Hello,

We sell chassis spares for a large rear-drive car with double wishbones at the front. Garages want the front coil-over strut as one ready-assembled unit. We need 20,000 a year, at a works cost of about 60 euros.

The car fixes these points. The lower end straddles the wishbone's rubber bush: its sleeve is 65 mm long, it takes an M14 bolt, and the eye needs 55 mm of room around the bolt. On top, three M8 studs go through the tower on a 120 mm circle, one in line with the lower bolt. The tower has a 90 mm centre hole with 30 mm of height above its face. From bolt to tower face is 715 ± 5 mm at full droop. The strut doesn't steer.

Stay within 155 mm across. From 350 to 415 mm above the bolt, the upper wishbone leaves only 120 mm. In the first 20 mm under the tower face, a seam comes within 65 mm of the axis, 37° clockwise (seen from above) from the stud in line with the bolt. The wheel sensor's grommet, with a 20 mm neck, must be held on that stud's side, 49 mm from the axis and about 122 mm above the bolt. Its wire may be tugged with 100 N.

The corner weighs 5,500 N at rest. We want at least 95 mm of travel, 40 mm or more each way from rest, soft ends, and a spring rate of 40 to 55 N/mm. At 0.3 m/s the damper should resist with 1,300 to 1,800 N in rebound and 400 to 700 N in bump. A pothole can pull on it with 7,000 N.

It works in salt, water and grit from -30 to 80 °C, and should go 100,000 km without leaking. Mass: 9 kg at most.

Our plant has presses, welding, machining, grinding and paint. Suppliers nearby forge, cast, sinter, extrude, mould rubber and plastics, wind springs and plate.

Regards,
Purchasing, chassis spares

## Design

The strut has two jobs that want different paths. The spring carries 5,500 N all day, and the damper sees short pulls of up to 7,000 N. I let them meet only in the damper's body and at the top mount.

**Finding room for the spring**

I choose a stroke of 110 mm. With the spring 275 mm long at full droop, 165 mm is left at full bump. The upper wishbone allows 120 mm across near the lower seat, but higher up I have 155 mm.

A cylindrical spring that clears the wishbone can be about 114 mm outside, since its seat is a little wider still. In 14 mm wire that is 100 mm mean diameter, and it needs 5.4 × (114/100)³ = 8.0 active turns to match the rate of a 114 mm coil. It would fit in the height, but it takes more wire and leaves only 86 mm inside. The dust boot that folds up in there is 82 mm across, so 2 mm a side would remain, too little to keep it from rubbing. A cylindrical spring of 114 mm mean diameter is 128 mm outside, and at this length its lower end and seat foul the wishbone.

So the body is 114 mm mean and the lower end shrinks to a pigtail, 102 mm outside. It lies on a helical pressed seat 106 mm across, under a 108 mm rubber isolator.

The wire is 14 mm with 5.4 active turns. The rate is 81,500 × 14⁴ / (8 × 114³ × 5.4) = 49 N/mm. A free length of 337 mm gives 49 × 62 = about 3,050 N of preload and 49 × 172 = about 8,400 N at full bump. The plain stress there is 8 × 8,400 × 114 / (π × 14³) = 890 MPa, or about 1,050 MPa with the curvature factor. That calls for silicon-chromium wire of 1,900 MPa, peened and preset. Cold winding on a CNC machine changes radius and pitch in one run, so the pigtail needs no second forming step.

**One tube as the backbone**

A monotube damper has fewer parts, but its honed bore would also be the tube to which I weld the clevis and spring seat, and the heat would distort it. With a twin tube, the welded outer tube, 50 × 2 mm, needs no precise bore. The working bore is a separate honed tube inside it. The gas pressure also stays low, which spares the rod seal.

The bore is 35 mm and the rod nominally 17 mm. The rebound area is π/4 × (35² − 17²) = 735 mm², so 7,000 N means 9.5 MPa. I design for 11 MPa, or 8,100 N. A 30 mm bore would raise the 9.5 to 14.6 MPa.

The damper holds 445 ml of oil under 140 ml of nitrogen at 0.5 MPa. The rod displaces only 225 mm² × 110 mm = 25 ml. I estimate 1.0 MPa at full bump and 80 °C.

At the foot, a forging would make a good fork, but the cost aim favours a bent plate. The ears are 66 mm apart, 1 mm more than the sleeve, and the web lies 66 mm above the bolt, clear of the eye. At 8,400 N each ear bends the 48 mm wide web with 4,200 N on a 12 mm lever: 175 MPa in 6 mm plate. In 4 mm it would be about 360 MPa, past the yield of S355. The bumper's force comes on top and must still be added. Two darts stiffen each bend. A small blanked fork welded to the tube holds the grommet.

**Oil that goes a different way each time**

Piston and base valve each have two rings of ports. In bump, oil lifts a thin check disc on top of the piston, and the volume of the entering rod is forced past three 0.3 mm discs under the base valve. In rebound, the check disc shuts and the oil must bend ten 0.2 mm discs under the piston. The first of these has three notches, 0.9 mm² together, for slow movement. One 0.43 mm disc would be as stiff as the ten, but would see more than twice the stress at the same lift. The stacks also let us tune the force by count. I estimate 1,550 N in rebound and 540 N in bump at 0.3 m/s.

Piston, base valve and rod guide are pressed from iron powder and sintered with their ports and channels. Turning and drilling 16 ports in each valve body would work against the cost aim. The valve faces are lapped so the discs shut. A formed PTFE band guides the piston and seals it with a flared lip.

The rod is C45, induction hardened, ground, chromed and polished to Ra 0.1, because grit and the seal both work on it. A moulded boot covers the exposed length.

To close the damper, a press holds the guide down with 10 kN while a bead is rolled into the outer tube on to the guide's shoulder. This locks guide, pressure tube and base valve steel on steel. Clamp and an 8,100 N pull together put at most 18,100 N / 193 mm² = 94 MPa on the shoulder. The rim is rolled over the seal separately, so the seal carries none of the pull.

**Two paths at the top**

A stiff joint for both loads would pass every valve noise into the body. So the spring pushes through rubber and a pressed upper seat straight on to the top plate, while the rod ends in its own rubber bush, shut between top plate and cover. The bush lets the rod tilt. No bearing is needed, since the strut doesn't steer.

The plate is 138 mm across with a flat 61 mm from the axis for the seam; the cover's flat is at 58 mm. The cover's pot is 76 mm outside, and 88 mm with the radius at its root, so it passes the tower's 90 mm hole.

A polyurethane bumper in a steel cup meets the striker cap 80 mm into the stroke and is squeezed by 30 of its 79 mm at full bump. At droop, a buffer on the rod meets the guide.

Bought parts are the rod seal, PTFE-lined guide bush, nuts, washers and valve bolt.

**Order of assembly**

Base cup, clevis, spring seat and line bracket are welded to the outer tube, which is leak tested and painted before any rubber comes near. The base valve goes into the pressure tube, and the piston stack on to the rod. Then cylinder, oil, rod, guide and seal go in from above, gas is charged, and bead and rim are rolled. The cap is crimped on. Lower isolator, spring, boot with bumper, washer, cup and sleeve follow. A press holds the spring down while the finished top mount goes on and the rod nut is tightened to 50 N m.

**Verdicts**

- Bolt to tower face at droop: 717 mm as drawn, for 710 to 720, but not shown under load. The 3,050 N of preload squeezes buffer and top bush, which lengthens the strut. That give must be worked out; past 3 mm, the rod must be shorter.
- Lower bush: met, 66 mm between the ears for 65, and 66 mm of room for 55. Studs and grommet: met, M8 on 120 mm, and a 20 mm slot 49 mm out.
- Room: met. The strut is 138 mm across at its widest, for 155, and 108 mm beside the wishbone, for 120. It stands 20 mm above the tower face, for 30, and 61 mm out at the seam, for 65.
- Travel: met, 110 mm for 95. From rest there are 50 mm up to droop and 60 mm of bump. With the give of end coils and isolators I estimate 58 and 52 mm, for 40 each way.
- Spring rate: met by calculation, 49 N/mm, or about 46 with that give, for 40 to 55. To be confirmed on the first springs.
- Soft ends: both are there; the forces are to be tested, above all when a pothole blocks the bumper at about 124 mm.
- Damping: to be tested.
- 7,000 N pull: to be tested. The top plate's pot floor sees about 315 MPa at 8,100 N by a cautious strip sum, against 355. The plate's flange, which hangs on only three studs, I have not worked out. That must be done before release, and the plate made thicker if it yields.
- 100 N on the wire: met, 115 MPa in the bracket's neck, against 355.
- Mass: to be weighed. I reckon about 8.5 kg plus 0.4 kg of oil, too close to the 9 kg to call. If it is over, the 3 mm bumper cup must be thinner.
- Cold, heat, salt and 100,000 km: to be tested.
- Cost: not costed, and still to be held against the 60 euros. Pressed seats, the bent clevis, sintered valve bodies and catalogue seals and bushes serve it.

Two weak spots remain. The rod has 0.08 mm of play in its bush, and I expect up to 0.12 mm at the loose end of a lot, which may knock; rods and bushes must then be paired by size. And the spring's upper wire end is only 2.5 mm from the next coil as fitted. That gap closes in bump, so the coating there must be watched in the endurance test, and the last turn given more pitch if it wears through.

design.py (build123d, millimetres) builds the pieces and their assembly, and ends with product, the parts list, where each made piece names the folder of its shop programs. Its other words: bodies: what moves as one, the first standing still; joins: how the copies of a body hold; joints: a tree, each at 0 in the pose drawn; stops: copies that meet at the end of a range; springs: their two ends; order: each copy with the way it comes from, and how far; show: about six seconds of the product at work; stands: false if it is held, hung or bolted down; mounted: what a wall, door or bench holds; bends: pressed aside as the other moves; part_of: the larger machine; carries: the load of its use; yearly: how many are made in a year; spec: the ratings, loads, sizes and flows of such a product; tolerances: datums, sizes and fits that matter, by piece.

FILE: design.py
"""Front coil-over strut: a twin-tube damper with clevis, road spring and rubber top mount."""
from functools import cache
from math import copysign, cos, pi, radians, sin, tan

from build123d import *


# Heights (_z) run along the strut from the clevis bolt; angles (_at) run round it from the line bracket.
stroke = 110
lying_roll, lying_height = 37, 69
tight, slip, tube_play = 0.1, 0.1, 0.35  # pressed spigots, sliding spigots, pieces on the raw outer tube

# Clevis
clevis_t, clevis_gap, clevis_bend, web_z, web_d = 6, 66, 6, 66, 70
ear_w, ear_r, ear_taper, taper_z, taper_blend = 48, 16, 17, 23, 40
bolt_hole = 14.5  # for the M14 bolt of the lower wishbone
dart_pitch, dart_r, dart_depth = 28, 3, 2.5

# Line bracket
bracket_t, bracket_z, neck_w = 2.5, 121.5, 19
foot_length = 15  # the weld bead across its end is not drawn
fork_w, fork_flare, fork_root, fork_tip, slot_w, slot_x = 32, 37, 43, 63, 20, 49
key_w, key_h = 4, 7

# Damper body
tube_d, tube_z = 50, web_z + clevis_t
tube_wall, tube_top, rim_hole, rim_bend = 2, 520, 40, 1
base_t, base_h, base_bend = 2, 16, 4
# 445 ml of oil under 140 ml of nitrogen at 5 bar, which rises to 10 bar at full bump and 80 C, and to 13 bar at 120 C
bore, cylinder_wall = 35, 1.5
cap_t, cap_h, cap_hole, groove_w, groove_depth = 2, 13, 22, 3, 1.7
tube_bore, cylinder_d, cap_bend = tube_d - 2 * tube_wall, bore + 2 * cylinder_wall, rim_bend + tube_wall
groove_z = tube_top - cap_h

# Rod guide and seal
guide_h, guide_spigot, well_d, well_depth = 22, 8, 30, 6
channels, channel_w, channel_depth, lead_in = 4, 3, 1.5, 0.5
bush_d, bush_h, bush_grip, seal_h, seal_squeeze, seal_grip = 19, 15, 0.04, 4, 0.6, 0.6
seal_z = tube_top - tube_wall - seal_h
guide_z, lock_z = seal_z - guide_h, groove_z - tube_wall

# Valves: two rings of ports, each in a gallery between raised seats; at 0.3 m/s about 1,550 N rebound and 540 N bump
port_d, inner_ports, outer_ports, gallery_w, gallery_depth, gallery_draft, land_w = 2.5, 6, 10, 3.2, 0.8, 0.15, 1
piston_d, piston_h, piston_hub, belt_d, belt_h = 31.4, 14, 14, 33.4, 10
band_t, lip_h, lip_t, lip_grip = 0.75, 4, 0.5, 0.3
valve_hub, valve_bolt, valve_flange, valve_h, feet, foot_d, foot_w, foot_h = 12, 6, 3, 16, 4, 34, 3, 8
disc_t, check_t, spacer_d, spacer_t, rebound_discs, compression_discs = 0.2, 0.3, 12.6, 0.8, 9, 3
windows, window_d, bleeds, bleed_w, bleed_depth = 8, 3, 3, 1.5, 2.5
valve_z = tube_z + base_t
cylinder_z = valve_z + foot_h + valve_flange
cylinder_length = guide_z + guide_spigot - cylinder_z

# Rod
rod_size, rod_play, rod_z, shoulder_z, seal_lead, seal_lead_length = 17, 0.08, 440, 679, 0.25, 1
spigot_d, spigot_pitch, spigot_length, spigot_thread = 10, 1, 35, 15
stem_d, stem_pitch, stem_length, stem_thread, socket_af, socket_depth = 12, 1.25, 58, 22, 6, 8
collar_d, collar_t, collar_groove, buffer_d, buffer_h = 31.5, 5, 15, 27, 10
rod_d, rod_length = rod_size - rod_play, shoulder_z - rod_z
collar_z = guide_z - buffer_h - collar_t

# Bought washers (bore, outside, thickness) and nuts (thread, across flats, height)
washer_m6, washer_m10, washer_m12, hard_washer = (6.4, 12, 1.6), (10.5, 20, 2), (13, 24, 2.5), (13, 24, 3)
nut_m6, nut_m10, nut_m12 = (6, 10, 6), (10, 16, 10), (12, 18, 10.8)
piston_z = rod_z - washer_m10[2] - spacer_t - check_t - piston_h
stack_z = piston_z - (rebound_discs + 1) * disc_t

# Spring seat and lower isolator
seat_d, seat_t, seat_z, seat_pitch, seat_at, step_angle, seat_bend, hub_d = 106, 3.5, 402, 17, -90, 20, 3, 71
hub_h, neck_angle = 28, 40
seat_h = 47  # the weld bead round its collar is not drawn
drain_d, drain_r, drain_at = 5.5, 46, 137  # angles from the seat's step
peg_d, peg_r, peg_at, peg_length, pull_d, barb_d, barb_z, barb_length = 4.5, 43, 265, 17, 3, 6, -3, 6
seat_holes = [(drain_d, drain_r, drain_at), (peg_d, peg_r, peg_at)]
lower_d, pad_t, stop_h, stop_draft = 108, 4, 28, 4

# Road spring: 5.4 active coils, 49 N/mm, 3,050 N as fitted and 8,400 N at full bump. The car's 5,500 N hold it 49 into the stroke, 31 short of the bumper
wire_d, wire_at, coil_r, end_r, coil_pitch, lift_pitch = 14, 8, 57, 44, 44, 20
free_length = 337
# Runs of wire from the lower end: degrees, radius where the run ends, pitch. The pigtail lies on the seat's ramp, the top coil lies flat
coils = [(200, end_r, seat_pitch), (180, (end_r + coil_r) / 2, lift_pitch), (180, coil_r, coil_pitch), (1660, coil_r, coil_pitch),
         (135, coil_r, coil_pitch), (225, coil_r, 0)]
bed_z = seat_t + seat_pitch * wire_at / 360 + pad_t + wire_d / 2
spring_z, spring_rise = seat_z + bed_z, sum(angle * pitch for angle, _, pitch in coils) / 360
spring_length = spring_rise + wire_d
wire_end_at = seat_at + wire_at + sum(angle for angle, _, _ in coils)

# Top mount
plate_t, plate_d, plate_z, plate_flat, cover_flat = 3, 138, 711, 61, 58
pot_d, pot_depth, pot_hole, plate_bend = 70, 15, 32, 6
core_d, core_t, bush_squeeze, sleeve_d, sleeve_bore, stem_hole = 58, 5, 1.5, 25, 13, 12.5
stud_circle, stud_d, stud_length, stud_head, stud_head_h = 120, 8, 24, 14, 4.5  # M8, for the nuts on the body's tower
studs = 3
knurl_d, stud_wire, stud_thread_z = 8.5, 7.2, 8
mount_z = plate_z + plate_t

# Upper seat and isolator
upper_d, upper_h = 134, 23
upper_t, upper_bend, upper_wall_d, upper_hole, upper_play, nest_depth = 3, 3, 104, 66, 0.3, 16
pilot_d, spigot_h = 88, 12
upper_z = spring_z + spring_rise + wire_d / 2 + pad_t

# Bumper cup, bumper and boot
bell_t, bell_bend, bell_d, bell_mouth, bell_h, flare_from, flare_to = 3, 5, 64, 71, 60, 46, 53
bell_z = shoulder_z + hard_washer[2]
sleeve_length = mount_z - core_t / 2 - bell_z - bell_t
boot_t, boot_z, boot_lip, boot_mouth, skirt_d, cuff_d = 1.2, 505, 62, 69, 78, 64
fold_d, fold_root, fold_z, fold_pitch, fold_bend, folds = 82, 64, 523, 9.5, 0.6, 9
neck_d = bell_d - 2 * bell_t  # the boot's neck lines the cup
bumper_h, bumper_nose, bumper_bore, bumper_grip, bumper_tight, bumper_waist = 79, 44, rod_size - 1, 26, 0.4, 3

UP = (Align.CENTER, Align.CENTER, Align.MIN)
DOWN = (Align.CENTER, Align.CENTER, Align.MAX)


def around(r, angle, z=0):
    return Vector(r * cos(radians(angle)), r * sin(radians(angle)), z)


def ring(inside, outside, height):
    with BuildPart() as part:
        Cylinder(outside / 2, height, align=UP)
        Hole(inside / 2)
    return part.part


def turned(*points):
    """A round body from its half section (r, z)."""
    with BuildPart() as part:
        with BuildSketch(Plane.XZ):
            Polygon(*points, align=None)
        revolve(axis=Axis.Z)
    return part.part


def shell(points, t, bend):
    """A round wall of thickness t along the mid-line (r, z), with bends of that inside radius."""
    with BuildPart() as part:
        with BuildSketch(Plane.XZ):
            with BuildLine():
                FilletPolyline(*points, radius=bend + t / 2)
            trace(line_width=t)
        revolve(axis=Axis.Z)
    return part.part


def clevis_form(out, width=web_d + 10, low=-ear_r - 5):
    """All that lies inside the clevis's U, grown by out, with two darts across each bend."""
    reach = clevis_bend + clevis_t - dart_depth + dart_r
    with BuildPart() as form:
        with Locations((0, 0, low)):
            Box(clevis_gap + 2 * out, width, web_z + out - low, align=UP)
        fillet(form.edges().filter_by(Axis.Y).group_by(Axis.Z)[-1], clevis_bend + out)
        for side in (1, -1):
            with Locations(Pos(side * (clevis_gap / 2 - clevis_bend), 0, web_z - clevis_bend) * Rot(0, side * 45, 0)):
                with Locations((0, dart_pitch / 2, reach), (0, -dart_pitch / 2, reach)):
                    Cylinder(dart_r + clevis_t - out, clevis_gap, rotation=(0, 90, 0), mode=Mode.SUBTRACT)
    return form.part


def ear_outline(top):
    """An ear about its hole, straight up to top."""
    with BuildSketch() as ear:
        with BuildLine():
            nose = CenterArc((0, 0), ear_r, -90, 90 - ear_taper)
            FilletPolyline(nose @ 1, (ear_w / 2, taper_z), (ear_w / 2, top), radius=taper_blend)
            Line((ear_w / 2, top), (0, top))
            mirror(about=Plane.YZ)
        make_face()
    return ear.sketch


def make_clevis():
    with BuildPart() as clevis:
        with BuildSketch(Plane.YZ):
            add(ear_outline(tube_z))
        extrude(amount=clevis_gap, both=True)
        add(clevis_form(clevis_t), mode=Mode.INTERSECT)
        add(clevis_form(0), mode=Mode.SUBTRACT)
        with BuildSketch(Plane.XY.offset(web_z)) as web:
            Circle(web_d / 2)
            Rectangle(web_d + 10, ear_w)
            fillet(web.vertices().filter_by_position(Axis.X, -web_d / 2, web_d / 2), clevis_t)
            Rectangle(web_d + 10, ear_w, mode=Mode.SUBTRACT)
        extrude(amount=clevis_t)
        with Locations(Plane.YZ):
            Hole(bolt_hole / 2)
    return clevis.part


saddle_r = (tube_d + bracket_t) / 2
bracket_line = [(saddle_r, -foot_length), (saddle_r, bracket_t / 2), (fork_tip + 5, bracket_t / 2)]


def fork_outline(start=0):
    with BuildSketch() as fork:
        Polygon((start, 0), (fork_tip, 0), (fork_tip, fork_w / 2), (fork_root, fork_w / 2), (fork_flare, neck_w / 2),
                (start, neck_w / 2), align=None)
        mirror(about=Plane.XZ)
        with Locations((fork_tip, 0)):
            SlotCenterToCenter(2 * (fork_tip - slot_x), slot_w, mode=Mode.SUBTRACT)
        fillet(fork.vertices().filter_by_position(Axis.X, start + 1, fork_root), 2 * bracket_t)
        fillet(fork.vertices().group_by(Axis.X)[-1], bracket_t)
    return fork.sketch


def bracket_key():
    """The bent tab that keeps the grommet from turning or sliding out."""
    y = slot_w / 2 - bracket_t
    with BuildPart() as key:
        with BuildSketch(Plane.YZ.offset(slot_x)):
            with BuildLine():
                FilletPolyline((slot_w / 2 + 1, bracket_t / 2), (y, bracket_t / 2), (y, key_h), radius=bracket_t)
            trace(line_width=bracket_t)
        extrude(amount=key_w / 2, both=True)
    return key.part


def make_line_bracket():
    """A fork for the sensor wire's grommet, on a saddle that lies on the tube."""
    with BuildPart() as bracket:
        extrude(fork_outline(), foot_length, both=True)
        add(shell(bracket_line, bracket_t, bracket_t), mode=Mode.INTERSECT)
        add(bracket_key())
    return bracket.part


def tube_groove():
    """The section that a roller pushes into the outer tube, over the guide's shoulder."""
    r, floor = tube_d / 2 + slip, tube_d / 2 - groove_depth
    return turned((r, floor - r), (floor, 0), (floor, groove_w), (r, groove_w + r - floor))


def make_outer_tube():
    """Drawn as closed. While a press holds the guide down with 10 kN, a bead is rolled on to its shoulder, which locks guide,
    pressure tube and base valve steel on steel."""
    r, top, bead = (tube_d - tube_wall) / 2, tube_top - tube_z - tube_wall / 2, tube_bore / 2 - groove_depth
    bead_h = groove_z + groove_w + 1 - lock_z
    with BuildPart() as tube:
        add(shell([(r, 0), (r, top), (rim_hole / 2, top)], tube_wall, rim_bend))
        with Locations((0, 0, lock_z - tube_z)):
            add(turned((bead, 0), (r, 0), (r, bead_h + r - bead), (bead, bead_h)))
        with Locations((0, 0, groove_z - tube_z)):
            add(tube_groove(), mode=Mode.SUBTRACT)
    return tube.part


base_r = (tube_bore - base_t - tube_play) / 2
base_line = [(0, base_t / 2), (base_r, base_t / 2), (base_r, base_h)]


def make_base_cup():
    return shell(base_line, base_t, base_bend)


cap_r = (tube_d + tube_play + cap_t) / 2
cap_line = [(cap_hole / 2, cap_t / 2), (cap_r, cap_t / 2), (cap_r, -cap_h)]


def make_striker_cap():
    """Takes the bumper's blows on to the tube's rim; drawn as crimped into the tube's groove."""
    floor, skirt = tube_d / 2 - groove_depth, cap_r + cap_t / 2
    with BuildPart() as cap:
        add(shell(cap_line, cap_t, cap_bend))
        with Locations((0, 0, -cap_h)):
            add(turned((floor, 0), (cap_r, 0), (cap_r, groove_w), (floor, groove_w / 2)))
            add(turned((floor + cap_t, 0), (skirt, 0), (skirt, groove_w + 1)), mode=Mode.SUBTRACT)
    return cap.part


@cache
def seat_form(out, low=-8):
    """All that lies under the seat, grown by out: a helical ledge with a slanted step, round a necked hub."""
    lap, step = 2 * pi * end_r, step_angle / 360
    reach, hub, neck = seat_d / 2 + 6, hub_d / 2 - seat_t + out, (tube_d + tube_play) / 2 + out
    cone_from = hub_h + out * tan(radians(neck_angle / 2))
    cone_to = cone_from + (hub - neck) / tan(radians(neck_angle))
    with BuildLine() as unrolled:
        FilletPolyline((-lap / 2, seat_pitch / 2), (-lap * step, seat_pitch * (1 - step)), (0, 0), (lap / 2, seat_pitch / 2),
                       radius=(seat_bend, seat_bend + seat_t))
    with BuildPart() as form:
        for edge in unrolled.edges():
            count = 18 if edge.length > end_r else 5
            for k in range(count + 1):
                p = edge @ (k / count) + (edge % (k / count)).rotate(Axis.Z, 90) * copysign(out, (edge % 0).X)
                with BuildSketch(Plane.XZ.rotated((0, 0, 360 * p.X / lap))) as ledge:
                    Polygon((hub - 2, low), (reach, low), (reach, p.Y), (hub - 0.1, p.Y), (hub - 0.1, hub_h - 3), (hub - 2, hub_h - 3), align=None)
                    fillet(ledge.vertices().sort_by_distance((hub, p.Y))[0], seat_bend + seat_t - out)
            loft()
        with BuildSketch(Plane.YZ) as half:
            Polygon((0, low - 1), (hub, low - 1), (hub, cone_from), (neck, cone_to), (neck, seat_h), (0, seat_h), align=None)
            fillet(half.vertices().group_by(Axis.Y)[1], 2 * seat_bend + out)
            fillet(half.vertices().group_by(Axis.Y)[-2], 2 * seat_bend + seat_t - out)
        revolve(axis=Axis.Z)
    return form.part


def make_spring_seat():
    with BuildPart() as seat:
        Cylinder(seat_d / 2, 4 * seat_h, rotation=(0, 0, 120))
        add(seat_form(seat_t), mode=Mode.INTERSECT)
        add(seat_form(0, low=-12), mode=Mode.SUBTRACT)
        for d, r, angle in seat_holes:
            with Locations(around(r, angle)):
                Hole(d / 2)
    return seat.part


def along_coil(section, runs):
    """A section round the wire's middle, swept along those runs from +X at z = 0. A half turn of the mean radius leads from one radius to the next."""
    last_r = runs[0][1]
    wire = Pos(last_r, 0, 0)
    with BuildPart() as swept:
        for angle, r, pitch in runs:
            bend, rise = (last_r + r) / 2, pitch * angle / 360
            centre = wire * Pos(-bend, 0, 0)
            with BuildSketch(wire * Plane.XZ.location):
                add(section)
            if pitch:
                sweep(path=centre * Edge.make_helix(pitch, rise, bend), is_frenet=True)
            else:
                revolve(axis=Axis(centre), revolution_arc=angle)
            wire, last_r = centre * Pos(0, 0, rise) * Rot(0, 0, angle) * Pos(bend, 0, 0), r
    return swept.part


def coil_bed(runs):
    """The room over an end coil: a round groove with a low outer lip, open upward and outward, from a drafted stop."""
    w = wire_d / 2
    with BuildSketch() as room:
        with BuildLine():
            groove = CenterArc((0, 0), w, 180, 135)
            Polyline(groove @ 1, (2 * coil_r, (groove @ 1).Y), (2 * coil_r, 3 * w), (-w, 3 * w), groove @ 0)
        make_face()
    with BuildPart() as bed:
        with BuildSketch(Pos(runs[0][1], 0, 0) * Plane.XZ.location):
            add(room.sketch)
        revolve(axis=Axis((0, 0, -wire_d), (1, 0, 0)), revolution_arc=stop_draft)
        add(along_coil(room.sketch, runs))
    return bed.part


def lower_bed():
    return Pos(0, 0, bed_z) * Rot(0, 0, wire_at) * coil_bed(coils[:2])


def peg():
    """Pulled through the seat by its tail, until the barb catches."""
    return Pos(around(peg_r, peg_at, seat_pitch * peg_at / 360)) * turned(
        (0, -peg_length), (pull_d / 2 - 0.2, -peg_length), (pull_d / 2, barb_z - barb_length), (barb_d / 2, barb_z),
        (peg_d / 2, -0.5), (peg_d / 2, seat_t + 2), (0, seat_t + 2))


def make_lower_isolator():
    """An even pad between the ramp and the pigtail, and a thin lining between the wire and the hub that centres it."""
    with BuildPart() as isolator:
        Cylinder(lower_d / 2, stop_h, align=UP)
        add(seat_form(seat_t), mode=Mode.SUBTRACT)
        add(lower_bed(), mode=Mode.SUBTRACT)
        add(peg())
    return isolator.part


def make_coil_spring():
    """Right-handed, with round open ends; drawn as fitted."""
    return along_coil(Circle(wire_d / 2), coils)


nest_r, wall_r, ledge_z = pot_d / 2 + plate_t + upper_play + upper_t / 2, (upper_wall_d - upper_t) / 2, upper_z - plate_z + upper_t / 2
upper_line = [(upper_hole / 2, -nest_depth), (nest_r, -nest_depth), (nest_r, -upper_t / 2), (wall_r, -upper_t / 2), (wall_r, ledge_z),
              (upper_d / 2 - 1, ledge_z)]


def make_upper_seat():
    """It nests on the top plate's pot; its wall passes inside the stud heads, and its flange backs the whole top coil."""
    with BuildPart() as seat:
        add(shell([(0, -nest_depth), *upper_line[1:]], upper_t, upper_bend))
        Hole(upper_hole / 2)
    return seat.part


def upper_bed():
    return Pos(0, 0, -pad_t - wire_d / 2) * Rot(0, 0, wire_end_at) * Rot(180, 0, 0) * coil_bed([coils[-1], coils[-2]])


def upper_blank():
    """The upper isolator before the coil's bed; its back lies at z = 0, and its spigot is a tight fit in the upper seat."""
    inner, spigot = pilot_d / 2, upper_wall_d / 2 - upper_t + 2 * slip
    with BuildPart() as blank:
        with BuildSketch(Plane.XZ) as half:
            Polygon((inner, spigot_h), (inner, -upper_h), (upper_d / 2, -upper_h), (upper_d / 2, 0), (spigot, 0), (spigot, spigot_h), align=None)
            fillet(half.vertices().sort_by_distance((spigot, 0))[0], upper_bend + upper_t)
        revolve(axis=Axis.Z)
    return blank.part


def make_upper_isolator():
    with BuildPart() as isolator:
        add(upper_blank())
        add(upper_bed(), mode=Mode.SUBTRACT)
    return isolator.part


def plate_line(side):
    wall, floor = (pot_d + plate_t) / 2, side * (pot_depth + plate_t / 2)
    return [(pot_hole / 2, floor), (wall, floor), (wall, side * plate_t / 2), (plate_d / 2, side * plate_t / 2)]


def mount_half(side, flat):
    """A flange with one flat, round half the pot that shuts the rubber bush in."""
    with BuildPart() as half:
        add(shell(plate_line(side), plate_t, plate_bend))
        split(bisect_by=Plane(around(flat, -lying_roll), z_dir=around(-1, -lying_roll)))
        with PolarLocations(stud_circle / 2, studs):
            Hole(knurl_d / 2)
    return half.part


def make_top_plate():
    return mount_half(-1, plate_flat)


def make_mount_cover():
    return mount_half(1, cover_flat)


def make_mount_core():
    return ring(stem_hole, core_d, core_t)


def bush_blank():
    h = pot_depth + bush_squeeze
    with BuildPart() as blank:
        with BuildSketch(Plane.XZ) as half:
            Polygon((pot_hole / 2, 0), (pot_d / 2, 0), (pot_d / 2 - 1, h), (pot_hole / 2 + 2, h), align=None)
            fillet(half.vertices().group_by(Axis.Y)[-1], plate_bend)
            mirror(about=Plane.XZ)
        revolve(axis=Axis.Z)
    return blank.part


def make_mount_bush():
    """Vulcanised round the core; drawn free, a tenth higher than its pot."""
    with BuildPart() as bush:
        add(bush_blank())
        Cylinder(core_d / 2, core_t, mode=Mode.SUBTRACT)
    return bush.part


def make_mount_sleeve():
    return ring(sleeve_bore, sleeve_d, sleeve_length)


def make_stud(thread_d=stud_d):
    """M8 x 1.25, class 10.9, knurled under its round head; the thread is rolled up from the wire's size."""
    knurl, grip = (knurl_d + tight) / 2, 2 * plate_t - 0.5  # the knurl's crests stand 0.2 above this mean size
    with BuildPart() as stud:
        add(turned((0, -stud_head_h), (stud_head / 2, -stud_head_h), (stud_head / 2, 0), (knurl, 0), (knurl, grip),
                   (stud_wire / 2, grip + 1.5), (stud_wire / 2, stud_thread_z), (thread_d / 2, stud_thread_z + 0.1),
                   (thread_d / 2, stud_length - 1), (stud_d / 2 - 1, stud_length), (0, stud_length)))
        fillet(stud.edges().sort_by(Axis.Z)[0], 2.5)
    return stud.part


bell_r, mouth_r = (bell_d - bell_t) / 2, (bell_mouth - bell_t) / 2
bell_line = [(stem_hole / 2, bell_t / 2), (bell_r, bell_t / 2), (bell_r, -flare_from), (mouth_r, -flare_to), (mouth_r, -bell_h)]


def make_bumper_cup():
    return shell(bell_line, bell_t, bell_bend)


def make_jounce_bumper():
    """Grips the rod and the boot's neck. It meets the cap 80 into the stroke and is squeezed by 38% at full bump;
    in a pothole it fills the cup and blocks about 14 further on, where the coils are still 7 apart."""
    r, nose, bore_r = neck_d / 2 - boot_t + bumper_tight / 2, bumper_nose / 2, bumper_bore / 2
    pocket_r, pocket = hard_washer[1] / 2 + 0.5, boot_t - hard_washer[2]
    ribs = [(nose + (r - nose) * k / 5 - bumper_waist * (k in (2, 4)), (bumper_h - bumper_grip) * k / 5 - bumper_h) for k in range(6)]
    with BuildPart() as bumper:
        with BuildSketch(Plane.XZ) as half:
            Polygon((pocket_r, 0), (pocket_r, pocket), (bore_r, pocket), (bore_r, -bumper_grip), (cap_hole / 2 + 1, -bumper_h), *ribs, (r, 0), align=None)
            fillet(half.vertices().filter_by_position(Axis.Y, -bumper_h, -bumper_grip), 2)
            fillet(half.vertices().sort_by_distance((r, 0))[0], bell_bend - boot_t)
        revolve(axis=Axis.Z)
    return bumper.part


def make_dust_boot():
    """Its neck lines the cup, and its top flange is shut in between the cup's floor and the bumper's base, which doesn't move.
    It is open below; from 68 into the stroke it stands on the seat's hub, and its folds close by 42 of the 50 that they have."""
    mouth, skirt, crest, root, cuff, neck = ((d - boot_t) / 2 for d in (boot_mouth, skirt_d, fold_d, fold_root, cuff_d, neck_d))
    first, floor, top = fold_z - boot_z, boot_t / 2, bell_z - boot_z - boot_t / 2
    zigzag = [(root if k % 2 else crest, first + k * fold_pitch / 2) for k in range(2 * folds - 1)]
    flank, rim = fold_pitch / 2 / (crest - root), top - bell_h
    with BuildPart() as boot:
        add(shell([(boot_lip / 2, floor), (mouth, floor), (skirt, first), *zigzag[1:], (cuff, zigzag[-1][1] + flank * (crest - cuff)), (cuff, rim)],
                  boot_t, fold_bend))
        add(shell([(cuff, rim), (cuff, top - flare_to), (neck, top - flare_from - 1), (neck, top), (hard_washer[1] / 2 + 0.5, top)],
                  boot_t, bell_bend - boot_t))
    return boot.part


def make_pressure_tube():
    return ring(bore, cylinder_d, cylinder_length)

def make_rod_guide(seat=bush_d):
    """The tube's bead bears on its shoulder; its channels lead the oil that the seal wipes off past the bead to the reservoir."""
    r, neck, spigot, shoulder = (tube_bore - tube_play) / 2, tube_bore / 2 - groove_depth, (bore + tight) / 2, lock_z - guide_z
    with BuildPart() as guide:
        add(turned((seat / 2, 0), (spigot - lead_in, 0), (spigot, lead_in), (spigot, guide_spigot), (r, guide_spigot), (r, shoulder), (neck, shoulder),
                   (neck, guide_h), (well_d / 2, guide_h), (well_d / 2, guide_h - well_depth), (seat / 2, guide_h - well_depth)))
        with Locations((0, 0, guide_h)), PolarLocations(r, channels):
            Box(2 * (r - neck + channel_depth), channel_w, 2 * guide_h, mode=Mode.SUBTRACT)
            Box(tube_bore - well_d + 2, channel_w, 2 * channel_depth, mode=Mode.SUBTRACT)
    return guide.part


def make_guide_bush():
    return ring(rod_size, bush_d + bush_grip, bush_h)


def make_rod_seal():
    # Main lip below, wiper above; the steel ring and garter spring inside are left out
    lip, r = (rod_d - seal_grip) / 2, (tube_bore + seal_grip) / 2
    return turned((lip, -3), (lip + 1.5, -4.5), (lip + 4, -4.5), (lip + 4, 0), (r, 0), (r, seal_h - 1), (r - 1, seal_h + seal_squeeze),
                  (lip + 4, seal_h + seal_squeeze), (lip + 1, seal_h + 1.8), (lip, seal_h + 1.8), (lip + 1.2, seal_h - 1), (lip + 1.2, 0))


def make_piston_rod():
    """A hardened washer lies on its shoulder, which has only a small lead: the seal goes on over a tapered fitting sleeve."""
    r, low, high, groove, end = rod_d / 2, spigot_d / 2, stem_d / 2, collar_z - rod_z, rod_length + stem_length
    with BuildPart() as rod:
        add(turned((0, -spigot_length), (low - 1, -spigot_length), (low, 1 - spigot_length), (low, 0), (r - lead_in, 0), (r, lead_in),
                   (r, groove), (collar_groove / 2, groove), (collar_groove / 2, groove + collar_t), (r, groove + collar_t),
                   (r, rod_length - seal_lead_length), (r - seal_lead, rod_length), (high, rod_length), (high, end - 1), (high - 1, end), (0, end)))
        top = Plane.XY.offset(end)
        with Locations(top):  # a 6 mm hexagon key holds the rod while its nut is tightened
            Hole(socket_af / 2, socket_depth + 2)
        with BuildSketch(top):
            RegularPolygon((socket_af + slip) / 2, 6, major_radius=False)
        extrude(amount=-socket_depth, mode=Mode.SUBTRACT)
    return rod.part


def make_rebound_collar():
    """Drawn as swaged into the rod's groove."""
    return ring(collar_groove, collar_d, collar_t)


def make_rebound_buffer():
    """Grips the rod, and meets the guide at full extension."""
    inner, outer = rod_d / 2 - 0.2, buffer_d / 2
    return turned((inner, 0), (outer, 0), (outer, 3), (outer - 0.3, buffer_h - 2), (outer - 1.5, buffer_h),
                  (inner + 1, buffer_h), (inner + 0.1, buffer_h - 2))


def galleries(hub):
    """Mean radii of the inner and the outer gallery round a hub."""
    inner = (hub + gallery_w) / 2
    return inner, inner + gallery_w + land_w


def disc_size(gallery):
    return 2 * gallery + gallery_w + 2 * land_w


def oil_ways(hub, low, high, stock):
    """Galleries in both faces of a valve body, and the ports between them."""
    w = gallery_w / 2
    with BuildPart() as ways:
        for r, count in zip(galleries(hub), (inner_ports, outer_ports)):
            for z, floor in ((low, low + stock + gallery_depth), (high, high - stock - gallery_depth)):
                add(turned((r - w, z), (r + w, z), (r + w - gallery_draft, floor), (r - w + gallery_draft, floor)))
            with Locations((0, 0, low)), PolarLocations(r, count):
                Cylinder(port_d / 2, high - low, align=UP)
    return ways.part


def make_piston(stock=0):
    """Both faces are lapped flat, so that the discs shut on their lands."""
    h = piston_h + 2 * stock
    with BuildPart() as piston:
        Cylinder(piston_d / 2, h)
        Cylinder(belt_d / 2, belt_h)
        add(oil_ways(piston_hub, -h / 2, h / 2, stock), mode=Mode.SUBTRACT)
        Hole((spigot_d + slip) / 2)
    return piston.part


def make_piston_band():
    """Drawn as hot-formed over both edges of the piston's belt. Its body guides; its flared lip springs against the bore,
    and the oil's pressure in rebound presses it on."""
    hub, belt, edge, tip = piston_d / 2, belt_d / 2, belt_h / 2, (bore + lip_grip) / 2
    r, neck = belt + band_t, belt - band_t
    return turned((hub, -edge - band_t), (belt + band_t / 2, -edge - band_t), (r, -edge - band_t / 2), (r, edge), (belt, edge + 1), (tip, edge + lip_h),
                  (tip - lip_t, edge + lip_h), (neck, edge + 1), (neck, edge), (belt, edge), (belt, -edge), (hub, -edge))


def make_base_valve(stock=0):
    """Stands on four feet in the base cup; the oil passes between them. Both valve faces are lapped flat."""
    spigot, shoulder, room, top = (bore + tight) / 2, foot_h + valve_flange, foot_d / 2 - foot_w, valve_h + stock
    with BuildPart() as valve:
        add(turned((0, foot_h), (room, foot_h), (room, 0), (foot_d / 2, 0), (foot_d / 2, foot_h), (cylinder_d / 2, foot_h),
                   (cylinder_d / 2, shoulder), (spigot, shoulder), (spigot, valve_h - lead_in), (spigot - lead_in - stock, top), (0, top)))
        with PolarLocations(room, feet, 180 / feet):
            Box(foot_h, foot_h, foot_h, align=UP, mode=Mode.SUBTRACT)
        with Locations((0, 0, foot_h - stock)):
            Cylinder(disc_size(galleries(valve_hub)[0]) / 2, valve_flange, align=UP)
        add(oil_ways(valve_hub, foot_h - stock, top, stock), mode=Mode.SUBTRACT)
        Hole((valve_bolt + slip) / 2)
    return valve.part


def windowed_disc(hole, hub):
    """Shuts the outer gallery; its windows keep the inner one open."""
    inner, outer = galleries(hub)
    with BuildPart() as disc:
        add(ring(hole + slip, disc_size(outer), check_t))
        with PolarLocations(inner, windows):
            Hole(window_d / 2)
    return disc.part


def make_check_disc():
    return windowed_disc(spigot_d, piston_hub)


def make_intake_disc():
    return windowed_disc(valve_bolt, valve_hub)


def make_rebound_disc():
    return ring(spigot_d + slip, disc_size(galleries(piston_hub)[0]), disc_t)


def make_bleed_disc():
    """Notches across the seat pass the oil at low speed."""
    with BuildPart() as disc:
        add(make_rebound_disc())
        with PolarLocations(disc_size(galleries(piston_hub)[0]) / 2, bleeds):
            Box(2 * bleed_depth, bleed_w, 1, mode=Mode.SUBTRACT)
    return disc.part


def make_compression_disc():
    return ring(valve_bolt + slip, disc_size(galleries(valve_hub)[0]), check_t)


def make_disc_spacer():
    return ring(spigot_d + slip, spacer_d, spacer_t)


def make_nut(d, af, height, collar=0):
    with BuildPart() as nut:
        with BuildSketch():
            RegularPolygon(af / 2, 6, major_radius=False)
        extrude(amount=height)
        Cylinder(af / 2 - 1, height + collar, align=UP)
        Hole(d / 2)
    return nut.part


def make_valve_bolt():
    with BuildPart() as bolt:
        with BuildSketch():
            RegularPolygon(nut_m6[1] / 2, 6, major_radius=False)
        extrude(amount=4)
        Cylinder(valve_bolt / 2, 20, align=DOWN)
    return bolt.part


LYING = Pos(0, 0, lying_height) * Rot(0, 0, -90) * Rot(0, -90, 0) * Rot(0, 0, lying_roll)


def at(z, angle=0):
    return LYING * Pos(0, 0, z) * Rot(0, 0, angle)


def spot(z, r=0, angle=0):
    return list((at(z, angle) * Pos(r, 0, 0)).position)


if __name__ == "__main__":
    valve_stack_z = valve_z + foot_h - compression_discs * check_t
    valve_top_z = valve_z + valve_h + check_t
    assembly = Compound(children=[
        at(tube_z) * make_outer_tube(),  # Outer tube
        at(0) * make_clevis(),  # Clevis
        at(tube_z) * make_base_cup(),  # Base cup
        at(bracket_z) * make_line_bracket(),  # Line bracket
        at(seat_z, seat_at) * make_spring_seat(),  # Spring seat
        at(seat_z, seat_at) * make_lower_isolator(),  # Lower isolator
        at(valve_z) * make_base_valve(),  # Base valve
        at(valve_z + valve_h) * make_intake_disc(),  # Intake disc
        *[at(valve_z + foot_h - (k + 1) * check_t) * make_compression_disc() for k in range(compression_discs)],  # Compression disc
        *[at(z) * ring(*washer_m6) for z in (valve_stack_z - washer_m6[2], valve_top_z)],  # Valve washer
        at(valve_stack_z - washer_m6[2]) * Rot(180, 0, 0) * make_valve_bolt(),  # Valve bolt
        at(valve_top_z + washer_m6[2]) * make_nut(*nut_m6),  # Valve nut
        at(cylinder_z) * make_pressure_tube(),  # Pressure tube
        at(guide_z) * make_rod_guide(),  # Rod guide
        at(guide_z + 0.5) * make_guide_bush(),  # Guide bush
        at(seal_z) * make_rod_seal(),  # Rod seal
        at(tube_top) * make_striker_cap(),  # Striker cap
        at(rod_z) * make_piston_rod(),  # Piston rod
        at(collar_z) * make_rebound_collar(),  # Rebound collar
        at(collar_z + collar_t) * make_rebound_buffer(),  # Rebound buffer
        *[at(z - washer_m10[2]) * ring(*washer_m10) for z in (rod_z, stack_z - spacer_t)],  # Backing washer
        *[at(z) * make_disc_spacer() for z in (piston_z + piston_h + check_t, stack_z - spacer_t)],  # Disc spacer
        at(piston_z + piston_h) * make_check_disc(),  # Check disc
        at(piston_z + piston_h / 2) * make_piston(),  # Piston
        at(piston_z + piston_h / 2) * make_piston_band(),  # Piston band
        at(piston_z - disc_t) * make_bleed_disc(),  # Bleed disc
        *[at(piston_z - (k + 2) * disc_t) * make_rebound_disc() for k in range(rebound_discs)],  # Rebound disc
        at(stack_z - spacer_t - washer_m10[2]) * Rot(180, 0, 0) * make_nut(*nut_m10),  # Piston nut
        at(spring_z, seat_at + wire_at) * make_coil_spring(),  # Coil spring
        at(boot_z) * make_dust_boot(),  # Dust boot
        at(bell_z - boot_t) * make_jounce_bumper(),  # Jounce bumper
        at(shoulder_z) * ring(*hard_washer),  # Shoulder washer
        at(bell_z) * make_bumper_cup(),  # Bumper cup
        at(bell_z + bell_t) * make_mount_sleeve(),  # Mount sleeve
        at(upper_z) * make_upper_isolator(),  # Upper isolator
        at(plate_z) * make_upper_seat(),  # Upper seat
        at(mount_z) * make_top_plate(),  # Top plate
        at(mount_z) * make_mount_cover(),  # Mount cover
        at(mount_z) * make_mount_bush(),  # Mount bush
        at(mount_z - core_t / 2) * make_mount_core(),  # Mount core
        *[at(plate_z) * place * make_stud() for place in PolarLocations(stud_circle / 2, studs)],  # Stud
        at(mount_z + core_t / 2) * ring(*washer_m12),  # Rod washer
        at(mount_z + core_t / 2 + washer_m12[2]) * make_nut(*nut_m12, collar=4.1),  # Rod nut
    ])


def made(material, finish, **more):
    return {"material": material, "finish": finish, **more}


def lock_nut(standard, size, pitch, grams, kind="all-metal"):
    d, _, height = size
    return {"bought": f"{kind} prevailing-torque lock nut {standard}", "material": "steel", "finish": "zinc steel", "grams": grams,
            "threads": [{"male": False, "d": d, "pitch": pitch, "from": [0, 0, 0], "to": [0, 0, height]}]}


def on_top(*copies, travel=80):
    return [{"put": [copy], "from": [0, 1, 0], "travel": travel} for copy in copies]


def from_below(*copies, travel=80):
    return [{"put": [copy], "from": [0, -1, 0], "travel": travel} for copy in copies]


def group(name, first, *steps):
    return {"group": name, "steps": [{"put": [first]}, *steps]}


def copies(name, count):
    return [f"{name}-{k + 1}" for k in range(count)]


S355, DC01, BLACK = "structural steel S355", "steel DC01", "black paint"
# The valve discs are hardened valve strip of 1,750 MPa yield, and S355 in pressings is the cold-forming grade S355MC
own = {
    "Outer tube": made(S355, BLACK, set=True),
    "Clevis": made(S355, BLACK),
    "Base cup": made(DC01, "steel"),
    "Line bracket": made(S355, BLACK),
    "Spring seat": made(S355, BLACK),
    "Lower isolator": made("rubber NR", "black rubber"),
    "Base valve": made("sintered steel", "blackened steel"),
    "Intake disc": made("spring steel", "steel", flexible=True),
    "Compression disc": made("spring steel", "steel", flexible=True),
    "Pressure tube": made(S355, "steel"),
    "Rod guide": made("sintered steel", "steel"),
    "Striker cap": made(S355, BLACK, set=True),
    "Piston rod": made("steel C45", "chrome"),
    "Rebound collar": made(S355, "steel", set=True),
    "Rebound buffer": made("TPU", "#d8c890 plastic"),
    "Disc spacer": made("spring steel", "steel"),
    "Check disc": made("spring steel", "steel", flexible=True),
    "Piston": made("sintered steel", "blackened steel"),
    "Piston band": made("PTFE", "dark grey plastic", set=True, flexible=True),  # a carbon-filled grade
    "Bleed disc": made("spring steel", "steel", flexible=True),
    "Rebound disc": made("spring steel", "steel", flexible=True),
    "Coil spring": made("spring steel", BLACK),  # silicon-chromium wire 54SiCr6 of 1,900 MPa, peened and preset
    "Dust boot": made("TPE", "black rubber"),
    "Jounce bumper": made("foam", "#d8c890 plastic"),  # microcellular polyurethane
    "Bumper cup": made(S355, BLACK),
    "Mount sleeve": made(S355, "zinc steel"),
    "Upper isolator": made("rubber NR", "black rubber"),
    "Upper seat": made(S355, BLACK),
    "Top plate": made(S355, BLACK),
    "Mount cover": made(S355, BLACK),
    "Mount bush": made("rubber NR", "black rubber"),
    "Mount core": made(S355, "zinc steel"),
    "Stud": made("bolt steel 23MnB4", "zinc steel"),
}
product = {
    "name": "Front coil-over suspension strut for a car",
    "yearly": 20000,
    "part_of": "car front suspension",
    "stands": False,
    "mounted": ["Mount cover-1"],
    "pieces": {
        **{name: {"folder": name.lower().replace(" ", "_"), **piece} for name, piece in own.items()},
        "Valve washer": {"bought": "ISO7089 M6"},
        "Valve bolt": {"bought": "ISO4017 M6x20"},
        "Valve nut": lock_nut("ISO 7042 M6", nut_m6, 1, 3),
        "Backing washer": {"bought": "ISO7089 M10"},
        "Piston nut": lock_nut("ISO 10513 M10 x 1", nut_m10, spigot_pitch, 11),
        "Rod washer": {"bought": "ISO7089 M12"},
        "Rod nut": lock_nut("ISO 10512 M12 x 1.25, class 10", nut_m12, stem_pitch, 18, "nylon-insert"),  # tightened to 50 N m
        "Shoulder washer": {"bought": "hardened washer EN 14399-5, size 12, 300 HV", "material": "steel", "finish": "zinc steel", "grams": 7.5},
        "Guide bush": {"bought": "PTFE-lined wrapped steel bush ISO 3547 17 x 19 x 15", "material": "steel", "finish": "bronze", "grams": 7},
        "Rod seal": {"bought": "NBR damper rod lip seal 17 x 46 with steel ring, garter spring and wiper",
                     "material": "rubber NBR", "finish": "black rubber", "grams": 25},
    },
    "bodies": {
        "mount": ["Top plate-1", "Piston rod-1"],  # the rubber bush between them lets the rod give a little and tilt 5 degrees
        "damper": ["Outer tube-1", "Clevis-1", "Base cup-1", "Line bracket-1", "Spring seat-1", "Lower isolator-1", "Base valve-1", "Intake disc-1",
                   *copies("Compression disc", compression_discs), *copies("Valve washer", 2), "Valve bolt-1", "Valve nut-1", "Pressure tube-1",
                   "Rod guide-1", "Guide bush-1", "Rod seal-1", "Striker cap-1"],
    },
    "joins": [
        *[[copy, "Outer tube-1", "weld"] for copy in ("Base cup-1", "Clevis-1", "Spring seat-1", "Line bracket-1")],  # MAG welds
        *[[stud, plate, "press"] for stud in copies("Stud", studs) for plate in ("Top plate-1", "Mount cover-1")],
        ["Mount bush-1", "Mount core-1", "overmould"],
        ["Base valve-1", "Pressure tube-1", "press"],
        ["Rod guide-1", "Pressure tube-1", "press"],
        ["Guide bush-1", "Rod guide-1", "press"],
        ["Striker cap-1", "Outer tube-1", "crimp"],
        ["Outer tube-1", "Rod guide-1", "crimp"],  # the bead clamps guide, pressure tube and base valve on to the base cup
        ["Outer tube-1", "Rod seal-1", "crimp"],
        ["Rebound collar-1", "Piston rod-1", "crimp"],
        ["Piston band-1", "Piston-1", "crimp"],  # formed hot in a die
        ["Lower isolator-1", "Spring seat-1", "snap"],
        ["Upper isolator-1", "Upper seat-1", "press"],
        ["Jounce bumper-1", "Dust boot-1", "press"],
    ],
    # The rod could also turn in its guide; the spring's grip on its seats keeps it from turning
    "joints": [{"name": "bump", "type": "slide", "on": "mount", "moves": "damper", "at": spot(guide_z), "axis": [0, 1, 0], "range": [0, stroke]}],
    "stops": [{"joint": "bump", "at": 0, "between": ["Rod guide-1", "Rebound buffer-1"]},
              {"joint": "bump", "at": stroke, "between": ["Striker cap-1", "Jounce bumper-1"]}],  # they first touch about 30 earlier
    "bends": [["Dust boot-1", "Spring seat-1"]],  # the boot folds up along its axis, and is not pressed aside
    "springs": [{"copy": "Coil spring-1", "from": ["damper", spot(spring_z)], "to": ["mount", spot(spring_z + spring_rise)]}],
    "carries": [{"on": ["Clevis-1"], "newtons": 5500, "way": [0, 1, 0]}],  # the car at rest, on both ears; the spring takes it to the mount
    "spec": {"size": [None, 753, None], "grams": 8000, "use": "vehicle, outdoor", "celsius": [-30, 80],
             "mates": [["Stud-1", "M8"]],
             "loads": [{"in": "Pressure tube-1", "bar": 110}, {"in": "Outer tube-1", "bar": 14}],
             # The oil flows both ways, and only where its pressure lifts a disc or passes a notch
             "flows": [{"of": "oil", "bar": 5, "in": spot(collar_z - 10, 13), "out": spot(cylinder_z + 100, 21), "bore": 1}]},
    "tolerances": {"Piston rod": {"general": "ISO 2768-mK", "features": [{"at": [rod_d / 2, 0, rod_length / 2], "size": "h7", "ra": 0.1}]}},
    "order": [
        group("body", "Outer tube-1", *from_below("Base cup-1", "Clevis-1"), *on_top("Spring seat-1", travel=140),
              {"put": ["Line bracket-1"], "from": [sin(radians(lying_roll)), 0, cos(radians(lying_roll))], "travel": 30}),
        group("cylinder", "Base valve-1", *from_below(*copies("Compression disc", compression_discs), "Valve washer-1", "Valve bolt-1"),
              *on_top("Intake disc-1", "Valve washer-2", "Valve nut-1", "Pressure tube-1")),
        group("piston", "Piston-1", *on_top("Piston band-1")),
        group("rod", "Piston rod-1", *from_below("Rebound collar-1", travel=90), *on_top("Rebound buffer-1", travel=270),
              *from_below("Backing washer-1", "Disc spacer-1", "Check disc-1", "@piston", "Bleed disc-1", *copies("Rebound disc", rebound_discs),
                          "Disc spacer-2", "Backing washer-2", "Piston nut-1")),
        group("guide", "Rod guide-1", *on_top("Guide bush-1")),
        group("bumper", "Dust boot-1", *from_below("Jounce bumper-1", travel=190)),
        group("bush", "Mount core-1", *on_top("Mount bush-1")),  # the rubber is moulded round the core, not put on
        group("top mount", "Top plate-1", *on_top("@bush", "Mount cover-1"), *from_below(*copies("Stud", studs), "Upper seat-1", "Upper isolator-1")),
        {"put": ["@body"]},
        *on_top("@cylinder", "@rod", "@guide", "Rod seal-1", travel=460),  # oil and gas go in with these, and the tube is rolled shut
        *on_top("Striker cap-1", "Lower isolator-1", "Coil spring-1", "@bumper", travel=460),
        *on_top("Shoulder washer-1", "Bumper cup-1", travel=130),
        *on_top("Mount sleeve-1", "@top mount", "Rod washer-1", "Rod nut-1"),  # a press holds the spring down until the nut is tight
    ],
    "show": [{"move": {"bump": travel}, "seconds": 1.2} for travel in (50, 20, 66, 35, 0)],
}
